We sell to owners of small houses and guesthouses who ask for a low sideboard in the Japanese tansu manner, and we have none in the range.
We need a low, iron-bound chest with drawers and a cupboard, standing on the floor against a wall.

1. Volume is 120 a year. It is a premium piece: buyers look at the joints and ironwork before the price.
2. It may take up 1350 mm of wall and 550 mm of depth, pulls included. Its top must be 440 to 560 mm above the floor.
3. The cupboard holds 20 kg, with room for things 250 mm high and 350 mm deep along 700 mm.
4. Three large drawers hold 8 kg each, with 300 x 370 x 100 mm clear inside. Two small ones hold 3 kg each, with 250 x 300 x 40 mm clear.
5. The cupboard must open at least 450 mm wide at the left, in the middle or at the right. No door may swing into the room, and 10 N must move one.
6. A full large drawer opens 250 mm with 45 N at most and stays up by itself. Every pull stands a 200 N tug.
7. Each large drawer locks with a key.
8. The top carries 50 kg, spread out, without jamming the doors.
9. Empty, it weighs 45 kg at most. Full, two people carry it on a round pole, 50 mm thick, laid lengthwise over the top.
10. It stands between other furniture, so nothing on its ends may project more than 10 mm when it is not being carried.
11. Homes run from dry winters to damp summers (wood at 8 to 12% moisture). Drawers must keep running and no panel may split.
12. The maker is a craft joinery workshop that also does small ironwork. The volume pays for no press dies, and there are few bench hands, so pieces must reach the bench ready to fit.

**Design reasoning**

## What the needs come to

The contents weigh 3 x 8 + 2 x 3 + 20 = 50 kg. With a 43 kg chest, each end of the pole lifts (43 + 50) / 2 = 46.5 kg, about 460 N. Someone will also drag the full chest by one end: 93 x 9.81 x 0.4 = 365 N, pulled outwards. Wood that gains four points of moisture grows about 1% across the grain and hardly at all along it. That decides the way every board runs.

## Cupboard above, drawers below

The heavy drawers go low, which keeps the load steady under a pole. The height adds up as base 24, floor 21, drawers 129, shelf 21, cupboard 284 and top 29: 508 mm. Two uprights part the lower tier into three openings, 372 mm wide.

The small drawers stand in a nest at the right end of the cupboard. It has four holes, 306 x 62 mm, with drawers in the middle two. Its front is set back 72 mm, so the small pulls clear the rear doors by 7 mm.

| Question | Option | Outcome |
|---|---|---|
| Doors | Hinged | Swing into the room |
| | Two sliding | Each covers half, so the middle never opens |
| | Three sliding in two grooves | Open one door's width: 433 mm even in a chest 1350 mm wide |
| | **Four sliding in two grooves** | Clear 550 mm at left, middle or right |
| Small drawers | Row of their own | Another full-width board for drawers that need 306 mm |
| | **Nest in the cupboard** | Leaves 834 mm of cupboard beside it |
| Drawer runs | Steel slides | Would fit, but show steel in a premium wooden drawer |
| | Wood on wood | Light enough if waxed, and kept for the small drawers; a large one takes 69 N once the wax is gone |
| | **Polyethylene strips on wood** | Keep the large drawers light without wax |
| Carrying | Fixed end handles | A 50 mm pole needs far more than 10 mm of projection |
| | **Loops that sink into the ends** | Nothing but a flat strap outside |

## Doors that lift in and slide past each other

Each door is 300 x 292 x 15 mm. The middle pair runs in the front groove, the outer pair in the rear one. An 11 mm tongue rides in a groove 12.5 mm wide and 4 mm deep. Above, the groove is 13 mm wide and 10 mm deep: the door engages 4 mm and can rise 6 mm, enough to bring its foot over the track. A 0.6 kg door needs 0.6 x 9.81 x 0.4 = 2.4 N, so rollers would add nothing. Finger cups lie within the frame's thickness, so the doors can pass.

## Letting the case swell

The grain runs round the case: along top, floor and shelf, upright in ends and uprights. All of it swells together from front to back. The base's short rails do not, so the front long rail is glued and the rear one's screws slide in slots, 5 mm each way. The back is plywood, which keeps its size.

A large drawer front is 127.5 mm high in a 129 mm opening. It grows 127.5 x 0.26% x 4 = 1.3 mm, within the 1.5 mm left above it.

## Drawers, pulls and locks

Drawer boxes are tenoned, glued and pegged. The front edge of the floor is a hardwood sill, because open drawers bear there. Two low blocks behind each front stop it flush.

A full large drawer weighs about 10.7 kg (105 N), with its centre some 210 mm behind the face. At 250 mm out, its rear presses on the board above, and the pull, 67 mm up, adds to the tipping: (105 x 40 + 32 x 67) / (210 + 0.2 x 127.5) = 27 N. Bare wood, at 0.4, would need about 69 N once its wax is gone. So polyethylene strips, 0.5 mm thick, line the upper and lower edges of the large drawers' sides, which are cut back by as much to keep the room above the fronts. With the strips taken at 0.2, the drawer needs 0.2 x (105 + 2 x 27) = 32 N.

Pulled right out, 10.7 kg would drop on someone's feet. A cherry catch under the shelf therefore meets the back of each large drawer at 300 mm, where the drawer still stays up: its rear presses on the shelf with 105 x 90 / 160 = 59 N. A 200 N tug puts 100 N on each of the catch's two screws: 100 / (4 x 10) = 2.5 MPa in the catch and 100 / (4 x 15) = 1.7 MPa in the shelf. To release the drawer, empty it, reach in with an angled driver and take the catch off.

Hanging bails drop flat in front of their plates. In a 200 N tug each post takes 100 N, which is 100 / 8.8 mm² = 11 MPa in its M4 thread. The large bail sees 100 x 28 / 53 mm³ = 53 MPa at mid-grip, the small one 100 x 19 / 28.6 mm³ = 66 MPa; plain cast steel yields at about 200 MPa. Under a 9 mm washer the wood bears 100 / 48 mm² = 2.1 MPa, where cherry takes about 4.8 MPa across the grain.

The bought lock raises its bolt 7 mm, which puts 5 mm of it into the track above.

## Loops that sink into the ends

A loop of 8 mm square bar slides 75 mm up out of each end. Its feet then meet an iron catch under a block of the end's own wood: 460 / (48 x 12) = 0.8 MPa on end grain. The pole bends the grip with 460 x 74 / (4 x 85 mm³) = 100 MPa. The raised loop leaves 66 x 64 mm for the pole. Dragged, it bends over the strap's edge, 92 mm below the grip. Its two legs yield at 2 x 355 x 85 / 92, about 650 N. The feet lie 51 mm below that edge, so the strap takes about 365 x 143 / 51 = 1020 N. Whether strap, screws and T-nuts hold that is still to be worked out.

## Pieces and how they are made

| Pieces | Material | Process | What it asks of the shape |
|---|---|---|---|
| Top | Cherry, joined boards | Plane, CNC router | Housings keep the cutter's 3.5 mm radius |
| Ends, floor, shelf | Cedar, joined boards | Plane, CNC router | Same radius; shallow housings |
| Sill, track, muntins, base rails, drawer catches | Cherry | Plane, saw, rout, drill | Straight strips |
| Dividers, partitions, small shelves | Cedar | Saw, rout | Plain tongues |
| Back, door panels | Plywood | Cut from sheet | 6 mm stock |
| Door frames, drawer fronts | Cherry | Saw, rout, drill | Round-ended mortises |
| Drawer sides, backs, bottoms | Cedar | Saw, rout | Bottoms lie dry, with room to swell |
| Caps, straps | DC01 sheet, 1 mm; end straps 2 mm | Laser, press brake | Reliefs where bends meet |
| Lock plates, ornaments, cups, bails | Cast steel | Investment casting | Rounded rims; wax dies give the relief that press dies would |
| Loops, catches | S355 square bar | Bend, saw | Generous bend radius |
| Pull posts | 11SMnPb30 | Turn, thread, cross-drill | Play in the eye |

Ironwork is blackened. Outside wood is lacquered, except the back; running faces stay bare and waxed. Locks, nails, dowels, screws, T-nuts, washers, nuts and the self-adhesive polyethylene strips are bought.

## Putting it together

1. Glue sill to floor, and the stops into their seats. Stand the muntins and dividers in their housings, then lay on track and shelf.
2. Glue up the nest and stand it on the shelf.
3. Drive the T-nuts into the ends first, since the nest covers those on the right. Bring on the ends, then dowels and top.
4. Glue and nail the back; this fixes the case square.
5. Screw on the base, with glue on its front rail only.
6. Lay catches and loops in the ends, screw the straps over them and nail on the other irons.
7. Build the drawers round their dry bottoms, stick the strips on the large ones and hang the bails.
8. Lift in the rear doors, then the front ones, and slide in the drawers. Screw the catches under the shelf through the open large drawers.

## Check against the brief

1. Volume: the processes suit 120 a year. Cost: not costed.
2. Size: met. 1208 mm wide over screw heads, 491 mm deep over pulls, 511 mm high over nail heads.
3. Cupboard: met for room, with 284 mm high, 417 mm deep and 834 mm long. The 20 kg is to be tested.
4. Drawers: met for room. Large 334 x 419 x 115 mm, with 107 mm of height under the catch; small 286 x 356 x 49 mm. Their loads are to be tested.
5. Doors: met, 550 mm clear in all three places and about 2.4 N. They reach the right end only with the small drawers shut, and those come out only when both right-hand doors are clear of them.
6. Drawer force: met by sum, about 32 N if the strips slide at 0.2, without counting on wax. At 0.27 it would be 0.27 x (105 + 2 x 29) = 44 N, and above that it misses, so the strips' friction is to be measured. The drawer stays up at 250 mm, and its catch stops it at 300 mm. The catch holds a 200 N tug by sum; a full drawer jerked against it is to be tested. The 200 N tug is met by sum in bails, posts and wood under the washers; the tenons are to be tested.
7. Locks: met. Each large drawer has its own, and the key sends 5 mm of bolt into the track.
8. Top: met. Even without the nest's help it sags 5 x 490 x 1158³ / (384 x 10 000 x 939 000) = 1.1 mm, and the doors have 6 mm. The chest is no seat, but people will sit on it all the same. A 21 mm top would leave 11 mm of wood over the door grooves, and I estimate that 100 kg perched on the front edge would reach its strength. At 29 mm it has 19 mm there, which should bear 100 x (19 / 11)² = 300 kg; this is to be tested.
9. Mass: 43 kg by estimate, to be weighed. The pole fits. Loops and catches hold by sum; the end straps aren't yet shown to hold when the chest is dragged; the case joints under a full lift are to be tested.
10. Ends: met, 4.2 mm.
11. Moisture: not shown for the height of the large fronts. Fitted at 8%, they have 0.2 mm to spare, which scatter in cutting can use up: they need more headroom, or a tolerance that fits it. The small fronts grow 61 x 0.26% x 4 = 0.6 mm, within their 1 mm. All five drawers have 2 mm of side play: scatter and movement could reach about 1.3 mm in the small ones, so 1 mm would leave some to be eased, and the large ones run between thicker uprights that swell more. Splitting is to be tested over a year.
12. Workshop: met. No press dies, and joints come cut and drilled.

## Open points

These tests and sums hold up release:

- The top's front edge under a seated person, a full drawer jerked against its catch, and the case joints under a full lift, since someone could be hurt.
- The friction of the polyethylene strips, since the large drawers may pull too hard if it is above 0.27.
- The headroom over the large fronts, which may stick in a damp summer, and the end straps' hold in a drag.

design.py (build123d, millimetres) builds the pieces and their assembly, and ends with product, the parts list, where each made piece names the folder of its shop programs. Its other words: bodies: what moves as one, the first standing still; joins: how the copies of a body hold; joints: a tree, each at 0 in the pose drawn; stops: copies that meet at the end of a range; order: each copy with the way it comes from, and how far; show: about six seconds of the product at work; carries: the load of its use; yearly: how many are made in a year; spec: the ratings, loads, sizes and flows of such a product. Part 1 of 2:

FILE: design.py
"""Low iron-bound chest: four sliding doors, two small and three large drawers."""

from collections import namedtuple
from math import pi, sin

from build123d import *


# Case: the grain runs round it; each wide panel is glued up from boards but drawn as one piece
WIDTH, DEPTH, HEIGHT, BOARD = 1200, 475, 508, 21
TOP = 29  # thicker than the other boards, since people will sit over the door grooves
BASE_H, SHELF_TOP = 24, 195
EASE = 1.5  # outer edges
FIT, CORNER_R = 0.2, 3.5  # play in glued joints, radius of routed corners
HOUSING, REBATE, PLY = 6, 7, 6  # depth of housings and of the back's rebate, thickness of plywood
OUTER_FINGER = 50  # the ends' lower fingers, at the corner caps, and the sill between the front ones
CASE_PEG_D, CASE_PEG_L, PEG_ROOM = 8, 36, 2  # wooden pegs and the room under their tips
LOW_PEG_YS, TOP_PEG_YS, TOP_PEG_IN = (-145, -85, 85, 145), (-200, -85, 85, 200), 15  # blind in the top
BASE_W, BASE_SCREW_PITCH = 28, 340
SLOT_TRAVEL, SCREW_SINK = 10, 6  # the front rail is glued on; the rear one's screws slide as the case shrinks and swells
Screw = namedtuple("Screw", "d length tip hole pilot")
BASE_SCREW, IRON_SCREW = Screw(4, 35, 4, 4.8, 2.8), Screw(2.5, 16, 3, 2.9, 1.7)
BASE_HEAD, BASE_HEAD_H, BASE_THREAD = 9, 3, 1.8
INNER = WIDTH - 2 * BOARD
FRONT, REAR = -DEPTH / 2, DEPTH / 2 - PLY
FLOOR, SHELF_Z, CEILING = BASE_H + BOARD, SHELF_TOP - BOARD, HEIGHT - TOP
BAY_W = (INNER - 2 * BOARD) / 3
BAY_XS = [k * (BAY_W + BOARD) for k in (-1, 0, 1)]
DIVIDER_XS = [k * (BAY_W + BOARD) / 2 for k in (-1, 1)]
RAIL_Z, DIVIDER_H = SHELF_Z + BOARD / 2, SHELF_Z - FLOOR + 2 * HOUSING
CUPBOARD_H, CUPBOARD_Z = CEILING - SHELF_TOP, (CEILING + SHELF_TOP) / 2

# Nest behind the doors: four equal holes, with the small drawers in the middle two
NEST_W, PARTITION = 306, 9
NEST_INSET, NEST_SHELF, SHOULDER = 72, 12, 16  # set back so that the bails clear the doors
NEST_Y = FRONT + NEST_INSET
NEST_X, NEST_D = INNER / 2 - PARTITION - NEST_W / 2, REAR - NEST_Y
NEST_PITCH = (CUPBOARD_H + NEST_SHELF) / 4
NEST_HOUSING = PARTITION / 3
PARTITION_XS = [NEST_X + k * (NEST_W + PARTITION) / 2 for k in (-1, 1)]

# Doors and their track
TRACK_LIP, GROOVE_W, RIDGE = 14, 12.5, 10
ENGAGE, LIFT, HEAD_GROOVE_W = 4, 6, 13  # a raised door tilts in the wider groove above and swings out at its foot
LEDGE_W, LEDGE_H = 12, 10
DOOR_W, DOOR_T, FRAME_W, FIELD_R, MOULDING = 300, 15, 37, 12, 5
PANEL_GROOVE = 8
BEAD_W, BEAD_R, BEAD_GAP = 8, 3, 1.5
CUP_X, CUP_HOLE, CUP_RIM, CUP_DEPTH, CUP_R = 70, 26, 28, 8, 1.5
ROSETTE_D, PETALS, PETAL_L, PETAL_W = 39, 16, 5, 6
CUP_D, CUP_ROOT_R = 25, 0.5
GROOVE_YS = [FRONT + TRACK_LIP + GROOVE_W / 2 + k * (GROOVE_W + RIDGE) for k in (0, 1)]
TRACK_W = TRACK_LIP + 2 * GROOVE_W + RIDGE
DIVIDER_W = (REAR - FRONT - TRACK_W) / 2
DOOR_H, TONGUE = CUPBOARD_H + 2 * ENGAGE, MOULDING + PLY
FIELD_W, FIELD_H = DOOR_W - 2 * FRAME_W, CUPBOARD_H - 2 * FRAME_W
PANEL_W, PANEL_H = FIELD_W + 2 * PANEL_GROOVE, FIELD_H + 2 * PANEL_GROOVE

# Drawers
SIDE_PLAY, PLAY, HEADROOM = 2, 1, 1.5  # across a drawer; above a small one; above a large one, which swells more
THIN, LIP, WEB = 6, 6, 4  # the bottom, the wood under its groove and over a mortise
PEG_D, PEG_L, PEG_PITCH = 3, 30, 0.6  # two pegs lock each tenon; their pitch is a share of its height
STOP_L, STOP_W, STOP_H, STOP_IN = 40, 12, 8, 60  # two stops, let in by half, meet each front from behind
Drawer = namedtuple("Drawer", "width height length front side back tenon tenon_t ease swell post_x post_z plate pivot curl grip strip")
LARGE = Drawer(BAY_W - SIDE_PLAY, SHELF_Z - FLOOR - HEADROOM, length=460, front=21, side=18, back=18, tenon=12, tenon_t=10,
               ease=EASE, swell=1.5, post_x=28, post_z=67, plate=3, pivot=6.5, curl=6.5, grip=8.5, strip=0.5)
SMALL = Drawer(NEST_W - SIDE_PLAY, NEST_PITCH - NEST_SHELF - PLAY, length=380, front=12, side=9, back=12, tenon=8, tenon_t=5,
               ease=3, swell=1, post_x=19, post_z=41, plate=1.5, pivot=5.5, curl=4.5, grip=7, strip=0)
LARGE_TRAVEL, DRAWER_CATCH, CATCH_PITCH = 300, (60, 20, 10), 36  # a catch under the shelf stops each large drawer
CATCH_SCREW = Screw(4, 25, 4, 4.5, 2.8)

# Pulls
CURL_ANGLE, GRIP_SPANS = 120, 8
GATE_FLAT = 0.8  # under the grip, where the casting's gate is ground off
POST_D, COLLAR_D, COLLAR_H, COLLAR_R, EYE_H, EYE_PLAY = 10, 13, 2, 1, 6, 0.5
STUD_D, STUD_PITCH, STUD_CHAMFER, STUD_HOLE, THREAD_L = 4, 0.7, 0.5, 4.5, 8  # M4
WASHER_D, WASHER_BORE, WASHER_T = 9, 4.3, 0.8  # ISO 7089
WAVE_T = 0.5  # DIN 137, which keeps the nut tight when the wood shrinks
NUT_AF, NUT_H, NUT_BORE, NUT_SINK = 7, 3.2, 13, 7  # ISO 4032, sunk below the front's inner face

# Half-mortise drawer lock, 60 mm, 26 mm to the pin
LOCK_W, SELVEDGE, TO_PIN, KEYHOLE, LOCK_SCREW_X, LOCK_SCREW_Y = 60, 11, 26, 8, 26, 7.5
LOCK_H, LOCK_CASE, LOCK_T, LOCK_SHEET, LOCK_POCKET, LOCK_SINK = 46, 36, 9, 1.5, 9.5, 2
BOLT_W, BOLT_T, BOLT_H, THROW = 20, 4, 18, 7
MORTISE_L, MORTISE_W = 28, 10
KEY_W, KEY_L = 7, 30  # the blade of its flat key reaches through plate and front

# Ironwork
SHEET, BEND_R, SEAM = 1, 1, 0.3
BAND, LEG, STRAP_L, BASE_BAND = 20, 66, 112, 14
REAR_BAND, REAR_LEG = 18, 62  # the top's rear caps are smaller
UNDER_SILL = 2  # the lower irons end so far below the drawers' running face
NAIL_D, NAIL_HOLE, NAIL_PILOT, NAIL_L, BACK_NAIL_L = 1.4, 2, 1, 10, 16
NAIL_HEAD, NAIL_HEAD_H = 4, 1.2
NAIL_FROM_END, NAIL_PAST_MITRE = 8, 6
NAIL_IN, NAIL_OUT = BOARD / 2, LEG - NAIL_FROM_END
NAIL_PITCH = NAIL_OUT - NAIL_IN
END_NAIL_IN, END_NAIL_PITCH = 14.5, 51

# Carrying loops slide up out of the ends to take a pole
WELL_W, WELL_DEPTH, END_SHEET, END_STRAP_H = 84, 9, 2, 158
LOOP_BAR, LOOP_EDGE, LOOP_R, LOOP_H, LOOP_FOOT = 8, 1, 13, 143, 20  # square bar
CATCH_BAR, BLOCK_H = 12, 27  # the loop's feet rise against an iron catch, which bears on a block left in the well
STRAP_SCREW_L, BUTTON_D, BUTTON_H, END_SCREW_Z, BESIDE_LEG = 20, 7.6, 2.2, 41, 12.5  # ISO 7380 M4, two at each leg
TEE_NUT_D, TEE_NUT_T, BARREL_D, BARREL_L, TEE_NUT_SINK = 15, 1, 5.5, 9, 1.5  # M4
LOOP_W, WELL_H = WELL_W - LOOP_BAR - 2 * PLAY, LOOP_H + LOOP_BAR
LOOP_LIFT, CATCH_L = LOOP_H - TOP - BLOCK_H - CATCH_BAR, LOOP_W - 2 * LOOP_R

# Cast ornaments: cusps of half a butterfly, half a corner leaf and a quarter of a bow
CAST, RELIEF, RIM_R, CUSP_R = SMALL.plate, 1, 0.8, 1
BUTTERFLY = [(7, 53), (21, 51), (35, 47), (50, 39), (60, 48), (63, 40), (77, 24), (102, 33),
             (89, 9), (79, -2), (73, -19), (59, -27), (46, -32), (38, -42), (25, -49), (9, -53)]
LEAF = [(40, 0), (35, 10), (24, 17), (20, 9), (13, 13)]
BOW = [(11, 4), (27, 5), (34, 3), (41, 0)]
LOBE = 0.15  # rise of a lobe over its chord
# Their raised petals: x, y, angle, length, width
BUTTERFLY_PETALS = [(0, 51, 0, 12, 5), (13, 49, -8, 13, 8), (27, 45, -20, 13, 8), (40, 39, -32, 14, 9), (57, 41, 60, 9, 5),
                    (65, 22, -50, 20, 14), (90, 26, 28, 21, 9), (80, 8, 55, 14, 7), (61, -11, -80, 24, 11),
                    (38, -32, 45, 13, 10), (28, -40, 32, 11, 10), (15, -46, 16, 14, 11), (0, -48, 0, 14, 12)]
LEAF_PETALS = [(18, 4, 0, 14, 5), (26, 12, -20, 8, 6), (35, 4, -45, 7, 5), (10, 10, 45, 5, 6)]
BOW_PETALS = [(0, 0, 0, 5, 5), (7, 0, 0, 8, 6), (0, 4.5, 0, 8, 3), (0, -4.5, 0, 8, 3), (32, 0, 0, 12, 4)]
BOSS_W, BOSS_H, BOSS_Z, BOSS_SLOPE, BOSS_R = 92, 80, 3, 15, 20
SLIT_X, SLIT_Z, SLIT_L, SLIT_W = 65, 8, 16, 2.5
WING_NAILS = [(0, 46)] + [(k * x, z) for k in (-1, 1) for x, z in ((55, 32), (86, 16), (51, 8), (69, -3), (52, -22))]
BOSS_NAIL = (0, -24)
LEAF_NAILS = [(6, 6), (28, 6), (6, 28)]

LARGE_OUT, SMALL_OUT, DOOR_GAP = 178, (153, 107), 5

CUT = Mode.SUBTRACT
UP = (Align.CENTER, Align.CENTER, Align.MIN)
DOWN = (Align.CENTER, Align.CENTER, Align.MAX)
BEHIND = (Align.CENTER, Align.MIN, Align.CENTER)
BEHIND_UP = (Align.CENTER, Align.MIN, Align.MIN)
TO_FRONT, TO_REAR, TO_LEFT, TO_FLOOR = Rot(90, 0, 0), Rot(-90, 0, 0), Rot(0, -90, 0), Rot(180, 0, 0)

FINGER_Y = DEPTH / 2 - OUTER_FINGER
LOW_PEGS, TOP_PEGS = ([Pos(k * (WIDTH - BOARD) / 2, y) for k in (-1, 1) for y in ys] for ys in (LOW_PEG_YS, TOP_PEG_YS))
BASE_SLOTS = GridLocations(BASE_SCREW_PITCH, 0, 4, 1).locations


def on_both_legs(*spots):
    """Nail places (from the corner, height) on both legs of an upright angle."""
    return [place for u, z in spots for place in (Pos(u, -SHEET, z) * TO_FRONT, Pos(-SHEET, u, z) * TO_LEFT)]


def on_face(*spots):
    return [Pos(x, y, SHEET) for x, y in spots]


def cap_nails(band, leg):
    mitre, far = band + NAIL_PAST_MITRE, leg - NAIL_FROM_END
    return (on_both_legs((NAIL_IN, -NAIL_IN), (far, -NAIL_IN), (NAIL_IN, -far))
            + on_face((mitre, NAIL_IN), (far, NAIL_IN), (NAIL_IN, mitre), (NAIL_IN, far)))


STRAP_NAILS = on_face((-NAIL_PITCH, 0), (0, 0), (NAIL_PITCH, 0))
TEE_NAILS = STRAP_NAILS + on_face((0, -NAIL_PITCH))
LOWER_CAP_NAILS = on_both_legs((NAIL_IN, NAIL_IN), (NAIL_OUT, NAIL_IN), (NAIL_IN, NAIL_OUT))
CORNER_TEE_NAILS = on_both_legs((NAIL_IN, -NAIL_PITCH), (NAIL_IN, 0), (NAIL_IN, NAIL_PITCH), (NAIL_OUT, 0))
BASE_IRON_NAILS = on_both_legs((NAIL_IN, 0), (NAIL_OUT, 0))
END_STRAP_NAILS = ([Pos(END_NAIL_IN, k * END_NAIL_PITCH, END_SHEET) for k in (-1, 0, 1)]
                   + [Pos(-END_SHEET, k * END_NAIL_PITCH, NAIL_IN - END_STRAP_H) * TO_LEFT for k in (-1, 1)])
END_STRAP_SCREWS = [Pos(-END_SHEET, i * LOOP_W / 2 + j * BESIDE_LEG, -END_SCREW_Z) * TO_LEFT for i in (-1, 1) for j in (-1, 1)]
CUP_NAILS = [turn * Pos(0, 0, CAST + FIT - CUP_D / 2) for turn in (Pos(0, 0, -PLY / 2) * TO_FRONT, Pos(0, 0, -PLY / 2) * TO_REAR)]
LOCK_SCREWS = [place for x in (-LOCK_SCREW_X, LOCK_SCREW_X)
               for place in (Pos(x, -LOCK_SCREW_Y, LOCK_SHEET - LOCK_SINK), Pos(x, LOCK_SHEET, -LOCK_CASE) * TO_REAR)]


# Case

def pilots(heads, place, length=NAIL_L, diameter=NAIL_PILOT):
    """Pilot holes in the piece being built, for those nails or screws that enter it at its place."""
    with Locations(*[place.inverse() * head for head in heads]):
        Hole(diameter / 2, length)


def notches(*seams):
    """Finger notches between pairs of seams, from the shoulder toward +x, with relieved corners."""
    with BuildSketch() as sketch:
        for a, b in zip(seams[::2], seams[1::2]):
            with Locations((TOP / 2, (a + b) / 2)):  # long enough for the thickest board
                Rectangle(TOP, b - a + FIT / 2)
            with Locations((CORNER_R, (a + b) / 2)):
                SlotCenterToCenter(b - a + FIT / 2, 2 * CORNER_R, rotation=90)
    return sketch.sketch


def partition_housings():
    with BuildSketch() as sketch, Locations(*[(x, NEST_Y + SHOULDER / 2) for x in PARTITION_XS]):
        RectangleRounded(PARTITION + FIT, DEPTH, CORNER_R, align=BEHIND[:2])
    return sketch.sketch


def stop_places(size):
    return [Pos(k * (size.width / 2 - STOP_IN), size.front + STOP_W / 2) for k in (-1, 1)]


def stop_seats(size):
    with BuildSketch() as sketch, Locations(*stop_places(size)):
        RectangleRounded(STOP_L + 2 * CORNER_R, STOP_W + FIT, CORNER_R)
    return sketch.sketch


def make_top():
    """It is dowelled onto the ends, round their middle fingers; its grooved front edge lies on them too, and the grooves stop there."""
    with BuildPart() as top:
        Box(WIDTH, DEPTH, TOP, align=UP)
        fillet(top.edges().filter_by(lambda e: e.center().Z > EASE), EASE)
        with BuildSketch():
            with Locations((INNER / 2, 0)):
                add(notches(-WELL_W / 2, WELL_W / 2))
            mirror(about=Plane.YZ)
        extrude(amount=TOP, both=True, mode=CUT)
        with BuildSketch(), Locations(*[(0, y) for y in GROOVE_YS]):
            RectangleRounded(INNER + 2 * CORNER_R, HEAD_GROOVE_W, CORNER_R)
        extrude(amount=ENGAGE + LIFT, mode=CUT)
        with Locations((0, REAR)):
            Box(WIDTH, PLY, REBATE, align=BEHIND_UP, mode=CUT)
        extrude(partition_housings(), amount=HOUSING, mode=CUT)
        with Locations(*TOP_PEGS):
            Hole(CASE_PEG_D / 2, TOP_PEG_IN + PEG_ROOM)
        pilots(CASE_NAILS, TOP_AT)
    return top.part


def make_sill():
    """The bottom's hardwood front edge, on which the open drawers bear."""
    with BuildPart() as sill:
        Box(INNER + 2 * HOUSING, OUTER_FINGER, BOARD, align=BEHIND_UP)
        with Locations(*[(x, 0, BOARD) for x in DIVIDER_XS]):
            Box(BOARD + FIT, DEPTH, HOUSING, align=DOWN, mode=CUT)
        with BuildSketch(Plane.XY.offset(BOARD)), Locations(*[(x, 0) for x in BAY_XS]):
            add(stop_seats(LARGE))
        extrude(amount=-STOP_H / 2, mode=CUT)
        pilots(BASE_SCREWS, SILL_AT, BASE_SCREW.length + PLAY, BASE_SCREW.pilot)
        pilots(CASE_NAILS, SILL_AT)
    return sill.part


def make_bottom():
    with BuildPart() as bottom:
        with BuildSketch():
            with Locations((0, -FINGER_Y)):
                Rectangle(WIDTH / 2, DEPTH - OUTER_FINGER, align=Align.MIN)
            with Locations((INNER / 2, 0)):
                add(notches(FINGER_Y, -FRONT), mode=CUT)
        extrude(amount=BOARD)
        mirror(about=Plane.YZ)
        with Locations(*[(x, 0, BOARD) for x in DIVIDER_XS]):
            Box(BOARD + FIT, DEPTH, HOUSING, align=DOWN, mode=CUT)
        with Locations((0, REAR, BOARD - REBATE)):
            Box(WIDTH, PLY, REBATE, align=BEHIND_UP, mode=CUT)
        with Locations(*LOW_PEGS):
            Hole(CASE_PEG_D / 2)
        pilots(BASE_SCREWS, BOTTOM_AT, BASE_SCREW.length + PLAY, BASE_SCREW.pilot)
        pilots(CASE_NAILS, BOTTOM_AT)
    return bottom.part


def make_right_end():
    """Its inner face is x = 0; heights count from the floor."""
    middle = (HEIGHT + BASE_H) / 2
    with BuildPart() as end:
        with Locations((BOARD / 2, 0, middle)):
            Box(BOARD, DEPTH, HEIGHT - BASE_H)
        fillet(end.edges().filter_by(lambda e: e.center().X > 0 and e.center().Z > BASE_H), EASE)
        with BuildSketch(Plane.YZ):
            with Locations((0, CEILING)):
                add(notches(FRONT, -WELL_W / 2, WELL_W / 2, -FRONT), rotation=90)
            with Locations((0, FLOOR)):
                add(notches(-FINGER_Y, FINGER_Y), rotation=-90)
        extrude(amount=BOARD, mode=CUT)
        with Locations((0, 0, RAIL_Z)):
            Box(2 * HOUSING, DEPTH, BOARD + FIT, mode=CUT)
        with Locations((0, FRONT, FLOOR)):  # housing for the sill
            Box(2 * HOUSING, DEPTH, BOARD, align=DOWN, mode=CUT)
        with BuildSketch(Plane.YZ), Locations((REAR + BOARD / 2, (CEILING + FLOOR) / 2)):  # stopped rebate for the back
            RectangleRounded(BOARD, CEILING - FLOOR + 2 * (REBATE + CORNER_R), CORNER_R)
        extrude(amount=REBATE, mode=CUT)
        with BuildSketch(Plane.YZ.offset(BOARD)):  # well for the loop, round the block
            with Locations((0, HEIGHT)):
                RectangleRounded(WELL_W, 2 * WELL_H, LOOP_R)
            with Locations((0, CEILING - BLOCK_H / 2)):
                RectangleRounded(LOOP_W - LOOP_BAR - 2 * PLAY, BLOCK_H, CORNER_R, mode=CUT)
        extrude(amount=-WELL_DEPTH, mode=CUT)
        with BuildSketch(Plane.YZ.offset(BOARD)), Locations((0, CEILING - BLOCK_H - (CATCH_BAR + FIT) / 2)):
            RectangleRounded(CATCH_L + 2 * CORNER_R, CATCH_BAR + FIT, CORNER_R)
        extrude(amount=-CATCH_BAR, mode=CUT)
        with Locations(*[RIGHT_END_AT.inverse() * seat for seat in TEE_NUT_SEATS]):
            CounterBoreHole(BARREL_D / 2, (TEE_NUT_D + PLAY) / 2, TEE_NUT_SINK, BOARD)
        with Locations(*[Pos(-INNER / 2, 0, z) * peg for z, pegs in ((BASE_H, LOW_PEGS), (CEILING + TOP_PEG_IN, TOP_PEGS)) for peg in pegs]):
            Hole(CASE_PEG_D / 2, CASE_PEG_L + PEG_ROOM)
        pilots(CASE_NAILS, RIGHT_END_AT)
    return end.part


def make_left_end():
    return mirror(make_right_end(), Plane.YZ)


def make_track():
    """The shelf's front edge closes its rear groove."""
    with BuildPart() as track:
        Box(INNER + 2 * HOUSING, TRACK_W, BOARD, align=BEHIND_UP)
        Box(INNER + 2 * HOUSING, TRACK_W + LEDGE_W, LEDGE_H, align=BEHIND_UP)
        with Locations(*[(0, y - FRONT, BOARD) for y in GROOVE_YS]):
            Box(WIDTH, GROOVE_W, ENGAGE, align=DOWN, mode=CUT)
        with Locations(*[(x, 0) for x in DIVIDER_XS]):
            Box(BOARD + FIT, DEPTH, HOUSING, align=UP, mode=CUT)
        with BuildSketch(), Locations(*[(x, LARGE.front - SELVEDGE / 2) for x in BAY_XS]):  # for the lock bolts
            RectangleRounded(MORTISE_L, MORTISE_W, CORNER_R)
        extrude(amount=THROW + PLAY, mode=CUT)
        pilots(CASE_NAILS, TRACK_AT)
    return track.part

def make_shelf():
    with BuildPart() as shelf:
        with Locations((0, FRONT + TRACK_W)):
            Box(INNER + 2 * HOUSING, REAR - FRONT - TRACK_W, BOARD, align=BEHIND_UP)
            Box(WIDTH, LEDGE_W + FIT, LEDGE_H, align=BEHIND_UP, mode=CUT)
        with Locations(*[(x, 0) for x in DIVIDER_XS]):
            Box(BOARD + FIT, DEPTH, HOUSING, align=UP, mode=CUT)
        extrude(Pos(0, 0, BOARD) * partition_housings(), amount=-HOUSING, mode=CUT)
        pilots(BACK_NAILS, SHELF_AT, BACK_NAIL_L)
        pilots(CATCH_SCREWS, SHELF_AT, CATCH_SCREW.length + PLAY, CATCH_SCREW.pilot)
    return shelf.part


def make_partition():
    """Its shoulders hide the round ends of the housings; the housed face is +x."""
    with BuildPart() as partition:
        with BuildSketch(Plane.YZ) as outline:
            Rectangle(NEST_D, CUPBOARD_H, align=(Align.MIN, Align.CENTER))
            with Locations((SHOULDER, 0)):
                Rectangle(NEST_D - SHOULDER, CUPBOARD_H + 2 * HOUSING, align=(Align.MIN, Align.CENTER))
            fillet(outline.vertices().group_by(Axis.X)[1].sort_by(Axis.Y)[1:3], CORNER_R)
        extrude(amount=PARTITION / 2, both=True)
        with BuildSketch(Plane.YZ.offset(PARTITION / 2)), GridLocations(0, NEST_PITCH, 1, 3):
            Rectangle(2 * NEST_D, NEST_SHELF + FIT)
        extrude(amount=-NEST_HOUSING, mode=CUT)
    return partition.part


def make_muntin():
    with BuildPart() as muntin:
        Box(BOARD, TRACK_W, DIVIDER_H, align=BEHIND_UP)
        pilots(CASE_NAILS, MUNTINS[0])
    return muntin.part


def make_divider():
    """One of the two joined boards behind a muntin: their grain stands upright, so that they move with the case."""
    with BuildPart() as divider:
        Box(BOARD, DIVIDER_W, DIVIDER_H, align=BEHIND_UP)
    return divider.part


def make_nest_shelf():
    with BuildPart() as shelf:
        Box(NEST_W + 2 * NEST_HOUSING, NEST_D, NEST_SHELF, align=BEHIND)
        extrude(Pos(0, 0, NEST_SHELF / 2) * stop_seats(SMALL), amount=-STOP_H / 2, mode=CUT)
    return shelf.part

def make_back():
    with BuildPart() as back:
        Box(INNER + 2 * REBATE - PLAY, PLY, CEILING - FLOOR + 2 * REBATE - PLAY, align=BEHIND_UP)
        pilots(BACK_NAILS, BACK_AT)
    return back.part


def make_drawer_stop():
    with BuildPart() as stop:
        Box(STOP_L, STOP_W, STOP_H)
    return stop.part


def base_rail(length, place):
    with BuildPart() as rail:
        with BuildSketch():
            RectangleRounded(length, BASE_W, EASE)
        extrude(amount=BASE_H / 2, both=True)
        with GridLocations(length - BASE_W, 0, 2, 1):
            Box(BASE_W + FIT, BASE_W, BASE_H, align=UP, mode=CUT)  # half laps
        pilots(CASE_NAILS, place)
    return rail.part


def make_long_rail():
    with BuildPart() as rail:
        add(base_rail(WIDTH, LONG_RAILS[0]))
        for width, depth in ((BASE_SCREW.hole, BASE_H), (BASE_HEAD + PLAY, SCREW_SINK)):
            with BuildSketch(Plane.XY.offset(-BASE_H / 2)), Locations(*BASE_SLOTS):
                SlotCenterToCenter(SLOT_TRAVEL, width, rotation=90)
            extrude(amount=depth, mode=CUT)
    return rail.part


def make_short_rail():
    return base_rail(DEPTH, SHORT_RAILS[0])


# Doors: the face is y = 0

def door_frame():
    """The frame as one, before it is parted at the mitres."""
    with BuildPart() as frame:
        with BuildSketch(Plane.XZ):
            Rectangle(DOOR_W, DOOR_H)
            RectangleRounded(FIELD_W, FIELD_H, FIELD_R, mode=CUT)
        extrude(amount=-DOOR_T)
        fillet(frame.faces().sort_by(Axis.Y)[0].inner_wires()[0].edges(), MOULDING)
        with Locations((0, TONGUE - PLY / 2)):
            Box(PANEL_W, PLY + FIT, PANEL_H, mode=CUT)
        with Locations((0, TONGUE, DOOR_H / 2), (0, TONGUE, -DOOR_H / 2)):
            Box(DOOR_W, DOOR_T, 2 * (ENGAGE + LIFT + PLAY), align=BEHIND, mode=CUT)
    return frame.part


def mitres():
    """The two wedges that the stiles fill."""
    with BuildSketch(Plane.XZ) as sketch, GridLocations(DOOR_W, 0, 2, 1):
        RegularPolygon(CUPBOARD_H / 2, 4)
    return sketch.sketch


def make_door_stile():
    with BuildPart() as stile:
        add(door_frame())
        extrude(mitres(), amount=-DOOR_T, mode=Mode.INTERSECT)
        split(bisect_by=Plane.YZ)
        with Locations(*[(0, TONGUE - PLY / 2, k * (PANEL_H + FRAME_W) / 2) for k in (-1, 1)]):
            Box(DOOR_W, PLY + FIT, FRAME_W, mode=CUT)  # slots for the rails' tenons
    return stile.part


def make_door_rail():
    with BuildPart() as rail:
        add(door_frame())
        extrude(mitres(), amount=-DOOR_T, mode=CUT)
        split(bisect_by=Plane.XY)
        with Locations((0, MOULDING, PANEL_H / 2)):
            Box(DOOR_W, PLY, (DOOR_H - PANEL_H) / 2, align=BEHIND_UP)  # tenons behind the mitres
    return rail.part


def make_door_panel():
    with BuildPart() as panel:
        with BuildSketch(Plane.XZ):
            Rectangle(PANEL_W - PLAY, PANEL_H - PLAY)
            with Locations((CUP_X, 0)):
                Circle(CUP_HOLE / 2, mode=CUT)
        extrude(amount=-PLY)
    return panel.part


def make_meeting_bead():
    with BuildPart() as bead:
        Box(BEAD_W, DOOR_T + BEAD_R, CUPBOARD_H - LIFT - 2 * BEAD_GAP, align=BEHIND)
        fillet(bead.edges().filter_by(Axis.Z).group_by(Axis.Y)[0], BEAD_R)
    return bead.part


# Drawers: the face of the front is y = 0

def drawer_end(size, thickness):
    """A front or back, mortised for the sides and grooved for the bottom."""
    inner_face = Plane.XZ.offset(-thickness)
    with BuildPart() as end:
        Box(size.width, thickness, size.height, align=BEHIND_UP)
        fillet(end.edges().group_by(Axis.Y)[0], size.ease)
        with BuildSketch(inner_face), Locations((0, tenon_z(size))), GridLocations(size.width - 2 * size.side + size.tenon_t, 0, 2, 1):
            SlotCenterToCenter(tenon_height(size) + 2 * CORNER_R, size.tenon_t + FIT, rotation=90)
        extrude(amount=size.tenon, mode=CUT)
        with BuildSketch(inner_face), Locations((0, LIP)):
            RectangleRounded(size.width - size.side + PLAY, THIN + FIT, CORNER_R / 2, align=BEHIND[:2])
        extrude(amount=size.side / 2, mode=CUT)
        with Locations((0, thickness)), Locations(*tenon_pegs(size)):
            Hole(PEG_D / 2, PEG_L + PEG_ROOM)
    return end.part


def drawer_front(size):
    with BuildPart() as front:
        add(drawer_end(size, size.front))
        with Locations(Pos(0, size.front, size.post_z) * TO_REAR), GridLocations(2 * size.post_x, 0, 2, 1):
            CounterBoreHole(STUD_HOLE / 2, NUT_BORE / 2, NUT_SINK)
    return front.part


def make_small_front():
    return drawer_front(SMALL)


def make_large_front():
    with BuildPart() as front:
        add(drawer_front(LARGE))
        with BuildSketch(Plane.XZ.offset(-LARGE.front)), Locations((0, LARGE.height)):
            RectangleRounded(LOCK_CASE + PLAY, 2 * (LOCK_CASE + CORNER_R), CORNER_R)
        extrude(amount=LOCK_POCKET, mode=CUT)
        with BuildSketch(Plane.XY.offset(LARGE.height)), Locations((0, LARGE.front)):
            RectangleRounded(LOCK_W + FIT, 2 * SELVEDGE + FIT, CORNER_R / 2)
        extrude(amount=-LOCK_SINK, mode=CUT)
        with Locations(Pos(0, 0, LARGE.height - TO_PIN) * TO_FRONT):
            Hole(KEYHOLE / 2)
        pilots(DRAWER_NAILS[0], LARGES[0])
        pilots(DRAWER_SCREWS[0], LARGES[0], IRON_SCREW.length + PLAY, IRON_SCREW.pilot)
    return front.part


def side_length(size):
    return size.length - size.front - size.back


def tenon_z(size):
    return (size.height + LIP + THIN) / 2


def tenon_height(size):
    return size.height - LIP - THIN - 2 * (WEB + CORNER_R) - size.tenon_t


def tenon_pegs(size):
    """The heads of the pegs in both ends of a front or back, from its inner face."""
    return [Pos(i * size.width / 2, -size.tenon / 2, tenon_z(size) + j * PEG_PITCH * tenon_height(size) / 2) * Rot(0, -90 * i, 0)
            for i in (-1, 1) for j in (-1, 1)]


def side_places(size):
    return [Pos(0, size.front + side_length(size) / 2) * Rot(0, 0, turn) * Pos((size.width - size.side) / 2, 0) for turn in (0, 180)]


def back_place(size):
    return Pos(0, size.length) * Rot(0, 0, 180)


def make_drawer_side(size):
    """A bare-faced tenon at each end; the outer face is +x, and the drawer runs on the lower edge."""
    with BuildPart() as side:
        with BuildSketch(Plane.YZ.offset(-size.side / 2)) as outline:
            with Locations((0, size.strip)):  # the running edges are cut back for their strips
                Rectangle(side_length(size), size.height - 2 * size.strip, align=BEHIND[:2])
            with Locations((0, tenon_z(size))):
                Rectangle(side_length(size) + 2 * (size.tenon - FIT), tenon_height(size))
                fillet(outline.vertices().sort_by_distance((0, tenon_z(size)))[:4], CORNER_R)
                with GridLocations(side_length(size) + size.tenon, PEG_PITCH * tenon_height(size), 2, 2):
                    Circle(PEG_D / 2, mode=CUT)
        extrude(amount=size.tenon_t)
        with Locations((0, 0, size.strip)):
            Box(size.side, side_length(size), size.height - 2 * size.strip, align=UP)
        with Locations((-size.side / 2, 0, LIP)):
            Box(size.side, size.length, THIN + FIT, align=UP, mode=CUT)
    return side.part


def make_drawer_back(size):
    """Its notches pass over the stops."""
    with BuildPart() as back:
        add(drawer_end(size, size.back))
        with Locations((0, 0, size.strip)):  # cut back like the sides
            Box(WIDTH, DEPTH, size.height - 2 * size.strip, align=UP, mode=Mode.INTERSECT)
        with BuildSketch(Plane.XZ), GridLocations(size.width - 2 * STOP_IN, 0, 2, 1):
            RectangleRounded(STOP_L + 2 * CORNER_R, 2 * (LIP + CORNER_R), CORNER_R)
        extrude(amount=-size.back, mode=CUT)
    return back.part


def make_drawer_bottom(size):
    """Joined quarter-sawn boards, with their grain front to back; it lies dry in its grooves, with room to swell."""
    with BuildPart() as bottom, Locations((0, size.front + side_length(size) / 2, LIP)):
        Box(size.width - size.side - 2 * size.swell, side_length(size) + size.side - PLAY, THIN, align=UP)
    return bottom.part


def make_running_strip():
    """It lines a large drawer's side, above or below, and the end of the back."""
    with BuildPart() as strip:
        Box(LARGE.side, LARGE.length - LARGE.front - LARGE.ease, LARGE.strip, align=BEHIND_UP)
    return strip.part


def make_drawer_catch():
    """It is screwed under the shelf once the drawer is in, and meets the drawer's back."""
    with BuildPart() as catch:
        Box(*DRAWER_CATCH, align=DOWN)
        with Locations(Pos(0, 0, -DRAWER_CATCH[2]) * TO_FLOOR), GridLocations(CATCH_PITCH, 0, 2, 1):
            CounterSinkHole(CATCH_SCREW.hole / 2, CATCH_SCREW.d, DRAWER_CATCH[2], counter_sink_angle=90)
    return catch.part


# Ironwork: flat pieces lie on z = 0; folded ones have their origin on the wood's corner

def angle(leg_x, leg_y, sheet=SHEET):
    """The section of an iron folded round a corner."""
    with BuildSketch() as section:
        with Locations((leg_x, leg_y)):
            RectangleRounded(2 * (leg_x + sheet), 2 * (leg_y + sheet), BEND_R + sheet)
            RectangleRounded(2 * leg_x, 2 * leg_y, BEND_R, mode=CUT)
            Rectangle(2 * leg_x, 2 * leg_y, align=Align.MAX, mode=Mode.INTERSECT)
    return section.sketch


def upright_iron(bands, nails):
    """Bands (leg, from, to) round an upright corner."""
    with BuildPart() as iron:
        for leg, low, high in bands:
            with BuildSketch(Plane.XY.offset(low)):
                add(angle(leg, leg))
            extrude(amount=high - low)
        with Locations(*nails):
            Hole(NAIL_HOLE / 2, SHEET)
    return iron.part


def make_lower_cap():
    return upright_iron([(LEG, 0, BOARD - UNDER_SILL), (BAND, 0, LEG)], LOWER_CAP_NAILS)


def make_corner_tee():
    return upright_iron([(LEG, -BAND / 2, BAND / 2), (BAND, -STRAP_L / 2, STRAP_L / 2)], CORNER_TEE_NAILS)


def make_base_iron():
    return upright_iron([(LEG, -BASE_BAND / 2, BASE_BAND / 2)], BASE_IRON_NAILS)


def make_top_cap(band, leg):
    """An angle along each of three edges, with a mitre on top."""
    with BuildPart() as cap:
        for plane in (Plane((0, 0, 0), (0, 1, 0), (0, 0, -1)), Plane((0, 0, 0), (0, 0, -1), (1, 0, 0)), -Plane.XZ):
            with BuildSketch(plane.offset(BEND_R + SHEET)):  # relieved where the bends meet
                add(angle(band, band))
            extrude(amount=leg - BEND_R - SHEET)
        Box(2 * leg, SEAM, SHEET, rotation=(0, 0, 45), align=UP, mode=CUT)
        with Locations(*cap_nails(band, leg)):
            Hole(NAIL_HOLE / 2, SHEET)
    return cap.part


def make_end_strap():
    """It shuts the loop into its well; a finger reaches the loop through the window."""
    with BuildPart() as strap:
        with BuildSketch(-Plane.XZ):
            add(angle(BOARD, END_STRAP_H, END_SHEET))
        extrude(amount=STRAP_L / 2, both=True)
        Box(2 * WELL_DEPTH, WELL_W, 2 * BOARD, mode=CUT)
        with Locations(*END_STRAP_NAILS):
            Hole(NAIL_HOLE / 2, END_SHEET)
        with Locations(*END_STRAP_SCREWS):
            Hole(STUD_HOLE / 2, END_SHEET)
    return strap.part


def make_strap():
    with BuildPart() as strap:
        Box(STRAP_L, BAND, SHEET, align=UP)
        with Locations(*STRAP_NAILS):
            Hole(NAIL_HOLE / 2)
    return strap.part


def make_tee_strap():
    with BuildPart() as tee:
        Box(STRAP_L, BAND, SHEET, align=UP)
        Box(BAND, STRAP_L / 2, SHEET, align=(Align.CENTER, Align.MAX, Align.MIN))
        with Locations(*TEE_NAILS):
            Hole(NAIL_HOLE / 2)
    return tee.part


def lobes(cusps):
    """An arc from each cusp to the next, bulging to the left."""
    with BuildLine() as line:
        for a, b in zip(cusps, cusps[1:]):
            SagittaArc(a, b, LOBE * (Vector(b) - Vector(a)).length)
    return line.line


def petal(length, width):
    with BuildPart() as raised:
        Sphere(1, arc_size1=0, align=UP)
        scale(by=(length / 2, width / 2, RELIEF), about=(0, 0, 0))
    return raised.part


def ornament(outline, petals, axis=Plane.YZ):
    """A cast plate with a rounded rim; its petals repeat across the axis."""
    with BuildPart() as plate:
        with BuildSketch() as face:
            make_face(outline.edges())
            fillet(face.vertices(), CUSP_R)
        extrude(amount=CAST, dir=(0, 0, 1))
        fillet(plate.edges().group_by(Axis.Z)[-1], RIM_R)
        for x, y, turn, length, width in petals:
            with Locations(Pos(x, y, CAST) * Rot(0, 0, turn)):
                add(petal(length, width))
        split(bisect_by=axis)
        mirror(about=axis)
    return plate.part


def make_lock_plate():
    cusps = BUTTERFLY + [(-x, y) for x, y in reversed(BUTTERFLY)]
    with BuildPart() as plate:
        add(ornament(lobes(cusps + cusps[:1]), BUTTERFLY_PETALS))
        with BuildSketch(Plane.XY.offset(CAST)), Locations((0, BOSS_Z)):
            SlotOverall(BOSS_W, BOSS_H)
        extrude(amount=LARGE.plate - CAST, taper=90 - BOSS_SLOPE)
        fillet(plate.edges().group_by(Axis.Z)[-1], BOSS_R)
        with BuildSketch():
            with Locations((-SLIT_X, SLIT_Z), (SLIT_X, SLIT_Z)):
                SlotOverall(SLIT_L, SLIT_W)
            with GridLocations(2 * LARGE.post_x, 0, 2, 1):
                Circle(STUD_HOLE / 2)
            with Locations((0, LARGE.height - TO_PIN - LARGE.post_z)):
                Circle(KEYHOLE / 2)
            with Locations(*WING_NAILS, BOSS_NAIL):
                Circle(NAIL_HOLE / 2)
        extrude(amount=LARGE.plate, mode=CUT)
    return plate.part


def make_corner_leaf():
    cusps = [(y, x) for x, y in LEAF[:-1]] + LEAF[::-1]
    with BuildLine() as outline:
        add(lobes(cusps))
        Polyline(cusps[-1], (0, 0), cusps[0])
    with BuildPart() as leaf:
        add(ornament(outline, LEAF_PETALS, Plane.YZ.rotated((0, 0, -45))))
        with Locations(*LEAF_NAILS):
            Hole(NAIL_HOLE / 2)
    return leaf.part


def make_pull_plate():
    half = BOW + [(x, -y) for x, y in BOW[-2::-1]]
    with BuildPart() as plate:
        add(ornament(lobes(half + [(-x, -y) for x, y in half] + half[:1]), BOW_PETALS))
        with GridLocations(2 * SMALL.post_x, 0, 2, 1):
            Hole(STUD_HOLE / 2)
    return plate.part


def cup_casting():
    """The finger cup, in one with its ring of petals, which bears on z = 0."""
    cusps = [place.position for place in PolarLocations(ROSETTE_D / 2, PETALS, 180 / PETALS)][::-1]
    with BuildPart() as cup:
        with BuildSketch():
            make_face(lobes(cusps + cusps[:1]).edges())
        extrude(amount=CAST, dir=(0, 0, 1))
        with Locations((0, 0, CAST)), PolarLocations((ROSETTE_D + CUP_RIM) / 4, PETALS):
            add(petal(PETAL_L, PETAL_W))
        Cylinder(CUP_RIM / 2, CAST + RELIEF, align=UP)
        Cylinder(CUP_D / 2, CUP_DEPTH, align=DOWN)
        fillet(cup.edges().sort_by_distance((0, 0, 0))[0], CUP_ROOT_R)
        with Locations((0, 0, CAST - CUP_DEPTH)):
            Cylinder(CUP_D / 2 - CAST, CUP_DEPTH + RELIEF, align=UP, mode=CUT)
        for level, radius in ((1, CUP_R), (0, CUP_R), (-1, RIM_R)):
            fillet(cup.edges().filter_by(GeomType.CIRCLE).group_by(Axis.Z)[level], radius)
    return cup.part


def make_finger_cup():
    with BuildPart() as cup:
        add(cup_casting())
        with Locations(*CUP_NAILS):
            Hole(NAIL_HOLE / 2, 2 * CAST)
    return cup.part


def make_bail(size):
    """It turns about the x axis and hangs toward -y; the grip swells to its middle."""
    shoulder = size.post_x + POST_D / 2
    with BuildPart() as bail:
        with BuildLine() as horn:
            pivot = Line((shoulder - POST_D, 0), (shoulder, 0))
            curl = JernArc(pivot @ 1, pivot % 1, size.curl, -CURL_ANGLE)
        with BuildSketch(Plane(pivot @ 0, (0, 0, 1), pivot % 0)):
            Circle(size.pivot / 2)
        sweep(path=horn.line)
        mirror(about=Plane.YZ)
        with BuildLine():
            grip = TangentArc(curl @ 1, (-(curl @ 1).X, (curl @ 1).Y), tangent=curl % 1)
        for share in [k / GRIP_SPANS for k in range(GRIP_SPANS + 1)]:
            with BuildSketch(Plane(grip @ share, (0, 0, 1), grip % share)):
                Circle((size.pivot + (size.grip - size.pivot) * sin(pi * share)) / 2)
        loft()
        split(bisect_by=Plane(grip @ 0.5, z_dir=(0, 1, 0)).offset(GATE_FLAT - size.grip / 2))
    return bail.part

def make_post(size):
    """Its collar bears on z = 0."""
    with BuildPart() as post:
        Cylinder(STUD_D / 2, stud_length(size), align=DOWN)
        chamfer(post.edges().sort_by(Axis.Z)[0], STUD_CHAMFER)
        Cylinder(COLLAR_D / 2, COLLAR_H, align=UP)
        fillet(post.edges().sort_by(Axis.Z)[-1], COLLAR_R)
        Cylinder(POST_D / 2, EYE_H, align=UP)
        with Locations(Pos(0, 0, EYE_H)):
            Sphere(POST_D / 2, arc_size1=0, align=UP)
            Cylinder((size.pivot + EYE_PLAY) / 2, COLLAR_D, rotation=(0, 90, 0), mode=CUT)
    return post.part


def stud_length(size):
    return size.plate + size.front - STUD_CHAMFER


def make_carrying_loop():
    """The middle of its grip is the origin."""
    half = [(LOOP_W / 2 - LOOP_R - LOOP_FOOT, -LOOP_H), (LOOP_W / 2, -LOOP_H), (LOOP_W / 2, 0)]
    with BuildPart() as loop:
        with BuildLine(Plane.YZ) as path:
            FilletPolyline(*half, *[(-y, z) for y, z in reversed(half)], radius=LOOP_R)
        with BuildSketch(Plane(path.line @ 0, z_dir=path.line % 0)):
            RectangleRounded(LOOP_BAR, LOOP_BAR, LOOP_EDGE)
        sweep()
    return loop.part


def make_loop_catch():
    with BuildPart() as catch:
        Box(CATCH_BAR, CATCH_L, CATCH_BAR, align=DOWN)
    return catch.part


# Bought parts: threads, drive recesses, prongs and flutes are left off

def make_lock():
    """Its origin lies on the front's upper rear edge."""
    with BuildPart() as lock:
        with Locations((0, 0, LOCK_SHEET - LOCK_SINK)):
            Box(LOCK_W, SELVEDGE, LOCK_SHEET, align=(Align.CENTER, Align.MAX, Align.MAX))
            fillet(lock.edges().filter_by(Axis.Z).group_by(Axis.Y)[0], CORNER_R / 2)
            Box(LOCK_W, LOCK_SHEET, LOCK_H, align=(Align.CENTER, Align.MIN, Align.MAX))
            Box(LOCK_CASE, LOCK_T, LOCK_CASE, align=(Align.CENTER, Align.MAX, Align.MAX))
        with Locations((0, -SELVEDGE / 2, LOCK_SHEET - LOCK_SINK)):
            Box(BOLT_W + FIT, BOLT_T + FIT, BOLT_H, align=DOWN, mode=CUT)
        with Locations(Pos(0, 0, -TO_PIN) * TO_FRONT):
            Cylinder(KEYHOLE / 2, SELVEDGE, align=UP, mode=CUT)
        with Locations(*LOCK_SCREWS):
            CounterSinkHole(IRON_SCREW.hole / 2, IRON_SCREW.d, LOCK_SHEET, counter_sink_angle=90)
    return lock.part


def make_lock_bolt():
    with BuildPart() as bolt, Locations((0, -SELVEDGE / 2, LOCK_SHEET - LOCK_SINK)):
        Box(BOLT_W, BOLT_T, BOLT_H, align=DOWN)
    return bolt.part


def round_head(d, length, tip, head_d, head_h):
    with BuildPart() as fastener:
        with BuildSketch(Plane.XZ):
            with BuildLine():
                Polyline((0, head_h), (0, -length), (d / 2, tip - length), (d / 2, 0), (head_d / 2, 0))
                TangentArc((0, head_h), (head_d / 2, 0), tangent=(1, 0))
            make_face()
        revolve()
    return fastener.part


def make_nail(length):
    return round_head(NAIL_D, length, NAIL_D, NAIL_HEAD, NAIL_HEAD_H)


def make_base_screw():
    return round_head(BASE_SCREW.d, BASE_SCREW.length, BASE_SCREW.tip, BASE_HEAD, BASE_HEAD_H)


def make_strap_screw():
    return round_head(STUD_D, STRAP_SCREW_L, 0, BUTTON_D, BUTTON_H)

def make_tee_nut():
    with BuildPart() as nut:
        Cylinder(TEE_NUT_D / 2, TEE_NUT_T, align=UP)
        Cylinder(BARREL_D / 2, BARREL_L - TEE_NUT_T, align=DOWN)
        Hole(STUD_D / 2)
    return nut.part


def make_peg(diameter, length):
    with BuildPart() as peg:
        Cylinder(diameter / 2, length, align=UP)
    return peg.part


def make_screw(size):
    with BuildPart() as screw:
        Cone(size.d / 2, size.d, size.d / 2, align=DOWN)
        Cylinder(size.d / 2, size.length - size.tip, align=DOWN)
        with Locations((0, 0, -size.length)):
            Cone(0.1, size.d / 2, size.tip, align=UP)
    return screw.part


def make_washer(thickness):
    with BuildPart() as washer:
        Cylinder(WASHER_D / 2, thickness, align=UP)
        Hole(WASHER_BORE / 2)
    return washer.part


def make_nut():
    with BuildPart() as nut:
        with BuildSketch():
            RegularPolygon(NUT_AF / 2, 6, major_radius=False)
        extrude(amount=NUT_H)
        Hole(STUD_D / 2)
    return nut.part


# Places

TOP_AT, BOTTOM_AT, SHELF_AT = Pos(0, 0, CEILING), Pos(0, 0, BASE_H), Pos(0, 0, SHELF_Z)
LEFT_END_AT, RIGHT_END_AT = Pos(-INNER / 2, 0), Pos(INNER / 2, 0)
SILL_AT, TRACK_AT, BACK_AT = Pos(0, FRONT, BASE_H), Pos(0, FRONT, SHELF_Z), Pos(0, REAR, FLOOR - REBATE)
MUNTINS = [Pos(x, FRONT, FLOOR - HOUSING) for x in DIVIDER_XS]
DIVIDERS = [muntin * Pos(0, TRACK_W + k * DIVIDER_W) for muntin in MUNTINS for k in (0, 1)]
LONG_RAILS = [Rot(0, 0, turn) * Pos(0, (DEPTH - BASE_W) / 2, BASE_H / 2) for turn in (0, 180)]
SHORT_RAILS = [Rot(0, 0, turn) * Pos(0, (WIDTH - BASE_W) / 2, BASE_H / 2) * TO_FLOOR for turn in (90, 270)]
BASE_SCREWS = [rail * slot * Pos(0, 0, SCREW_SINK - BASE_H / 2) * TO_FLOOR for rail in LONG_RAILS for slot in BASE_SLOTS]
CORNERS = [Pos(i * WIDTH / 2, j * DEPTH / 2) * Rot(0, 0, 90 * k) for k, (i, j) in enumerate(((-1, -1), (1, -1), (1, 1), (-1, 1)))]
ENDS = [Rot(0, 0, turn) * Pos(-WIDTH / 2, 0, HEIGHT) for turn in (0, 180)]
TOP_CAPS, REAR_CAPS = ([corner * Pos(0, 0, HEIGHT) for corner in pair] for pair in (CORNERS[:2], CORNERS[2:]))
LOWER_CAPS = [corner * Pos(0, 0, BASE_H) for corner in CORNERS]
BASE_IRONS = [corner * Pos(0, 0, PLAY + BASE_BAND / 2) for corner in CORNERS]
CORNER_TEES = [corner * Pos(0, 0, RAIL_Z) for corner in CORNERS[:2]]
STRAPS = [Pos(x, FRONT, z) * TO_FRONT for x, z in [(0, HEIGHT - BOARD / 2)] + [(x, RAIL_Z) for x in BAY_XS]]
TEES = [Pos(x, FRONT, z) * TO_FRONT * Rot(0, 0, turn) for x in DIVIDER_XS
        for z, turn in ((RAIL_Z, 0), (FLOOR - UNDER_SILL - BAND / 2, 180))]
CASE_NAILS = [iron * nail for irons, nails in (
    (TOP_CAPS, cap_nails(BAND, LEG)), (REAR_CAPS, cap_nails(REAR_BAND, REAR_LEG)), (LOWER_CAPS, LOWER_CAP_NAILS),
    (BASE_IRONS, BASE_IRON_NAILS), (CORNER_TEES, CORNER_TEE_NAILS), (ENDS, END_STRAP_NAILS), (STRAPS, STRAP_NAILS),
    (TEES, TEE_NAILS)) for iron in irons for nail in nails]
STRAP_SCREWS = [end * screw for end in ENDS for screw in END_STRAP_SCREWS]
TEE_NUT_SEATS = [screw * Pos(0, 0, -END_SHEET - BOARD) * TO_FLOOR for screw in STRAP_SCREWS]
BACK_NAILS = [Pos(x, DEPTH / 2, z) * TO_REAR for x, z in [(x, RAIL_Z) for x in BAY_XS + DIVIDER_XS]
              + [(x, FLOOR + k * (SHELF_Z - FLOOR) / 4) for x in DIVIDER_XS for k in (1, 3)]]

# Rear left, rear right, front left, front right
DOOR_GAPS = (0, DOOR_GAP + DOOR_W + BEAD_W, DOOR_GAP, DOOR_GAP + DOOR_W + BEAD_W)
DOORS = [Pos(gap + (DOOR_W - INNER) / 2, GROOVE_YS[1 - k // 2] - TONGUE / 2, CUPBOARD_Z) * Rot(0, turn, 0)
         for k, (gap, turn) in enumerate(zip(DOOR_GAPS, (180, 0, 0, 180)))]
MEMBERS = [door * Rot(0, turn, 0) for door in DOORS for turn in (0, 180)]
CUPS = [door * Pos(CUP_X, MOULDING) * TO_FRONT for door in DOORS]
DOOR_RUN = INNER - DOOR_GAPS[3] - DOOR_W
DOOR_RANGES = [[0, INNER - 2 * DOOR_W], [DOOR_W - DOOR_GAPS[1], DOOR_RUN], [-DOOR_GAP, DOOR_RUN], [-DOOR_GAP, DOOR_RUN]]

NEST_SHELVES = [Pos(NEST_X, NEST_Y, CUPBOARD_Z + k * NEST_PITCH) * Rot(0, turn, 0) for k, turn in ((-1, 0), (0, 0), (1, 180))]
LARGES = [Pos(x, FRONT - LARGE_OUT, FLOOR) for x in BAY_XS]
SMALLS = [shelf * Pos(0, -out, NEST_SHELF / 2) for shelf, out in zip(NEST_SHELVES, SMALL_OUT)]
DRAWERS = [(place, LARGE, LARGE_OUT) for place in LARGES] + [(place, SMALL, out) for place, out in zip(SMALLS, SMALL_OUT)]
PLATES = [place * Pos(0, 0, size.post_z) * TO_FRONT for place, size, _ in DRAWERS]
BAILS = [place * Pos(0, -size.plate - EYE_H, size.post_z) * TO_FRONT for place, size, _ in DRAWERS]
POSTS = [place * Pos(k * size.post_x, -size.plate, size.post_z) * TO_FRONT for place, size, _ in DRAWERS for k in (-1, 1)]
WASHERS = [place * Pos(k * size.post_x, size.front - NUT_SINK, size.post_z) * TO_REAR for place, size, _ in DRAWERS for k in (-1, 1)]
LEAVES = [place * TO_FRONT * Pos(i * LARGE.width / 2, j * LARGE.height) * Rot(0, 0, 90 * k) * Pos(EASE, EASE)
          for place in LARGES for k, (i, j) in enumerate(((-1, 0), (1, 0), (1, 1), (-1, 1)))]
LOCKS = [place * Pos(0, LARGE.front, LARGE.height) for place in LARGES]
RUNNING_STRIPS = [place * Pos(k * (LARGE.width - LARGE.side) / 2, LARGE.front, z)
                  for place in LARGES for z in (0, LARGE.height - LARGE.strip) for k in (1, -1)]
DRAWER_CATCHES = [Pos(x, FRONT + LARGE.length - LARGE.back - LARGE_TRAVEL - DRAWER_CATCH[1] / 2, SHELF_Z) for x in BAY_XS]
CATCH_SCREWS = [catch * Pos(k * CATCH_PITCH / 2, 0, -DRAWER_CATCH[2]) * TO_FLOOR for catch in DRAWER_CATCHES for k in (-1, 1)]
DRAWER_NAILS = [[PLATES[k] * Pos(x, y, CAST) for x, y in WING_NAILS] + [PLATES[k] * Pos(*BOSS_NAIL, LARGE.plate)]
                + [leaf * Pos(x, y, CAST) for leaf in LEAVES[4 * k:4 * k + 4] for x, y in LEAF_NAILS] for k in range(3)]
DRAWER_SCREWS = [[lock * screw for screw in LOCK_SCREWS] for lock in LOCKS]


def at(places, piece):
    return [place * piece for place in places]


if __name__ == "__main__":
    assembly = Compound(children=[
        TOP_AT * make_top(),  # Top-1
        BOTTOM_AT * make_bottom(),  # Bottom-1
        SILL_AT * make_sill(),  # Sill-1
        LEFT_END_AT * make_left_end(),  # Left end-1
        RIGHT_END_AT * make_right_end(),  # Right end-1
        TRACK_AT * make_track(),  # Track-1
        SHELF_AT * make_shelf(),  # Shelf-1
        BACK_AT * make_back(),  # Back-1
        *at(MUNTINS, make_muntin()),  # Muntin
        *at(DIVIDERS, make_divider()),  # Divider
        *at([Pos(x, NEST_Y, CUPBOARD_Z) * Rot(0, 180 * k, 0) for k, x in enumerate(PARTITION_XS)], make_partition()),  # Partition
        *at(NEST_SHELVES, make_nest_shelf()),  # Nest shelf
        *at([place * Pos(0, out) * stop for place, size, out in DRAWERS for stop in stop_places(size)], make_drawer_stop()),  # Drawer stop
        *at(LONG_RAILS, make_long_rail()),  # Long rail
        *at(SHORT_RAILS, make_short_rail()),  # Short rail
        *at(BASE_SCREWS, make_base_screw()),  # Base screw
        *at([BOTTOM_AT * peg for peg in LOW_PEGS] + [TOP_AT * Pos(0, 0, TOP_PEG_IN - CASE_PEG_L) * peg for peg in TOP_PEGS],
            make_peg(CASE_PEG_D, CASE_PEG_L)),  # Case peg
        *at([end * Pos(WELL_DEPTH / 2, 0, -LOOP_BAR / 2) for end in ENDS], make_carrying_loop()),  # Carrying loop
        *at([end * Pos(CATCH_BAR / 2, 0, -TOP - BLOCK_H) for end in ENDS], make_loop_catch()),  # Loop catch
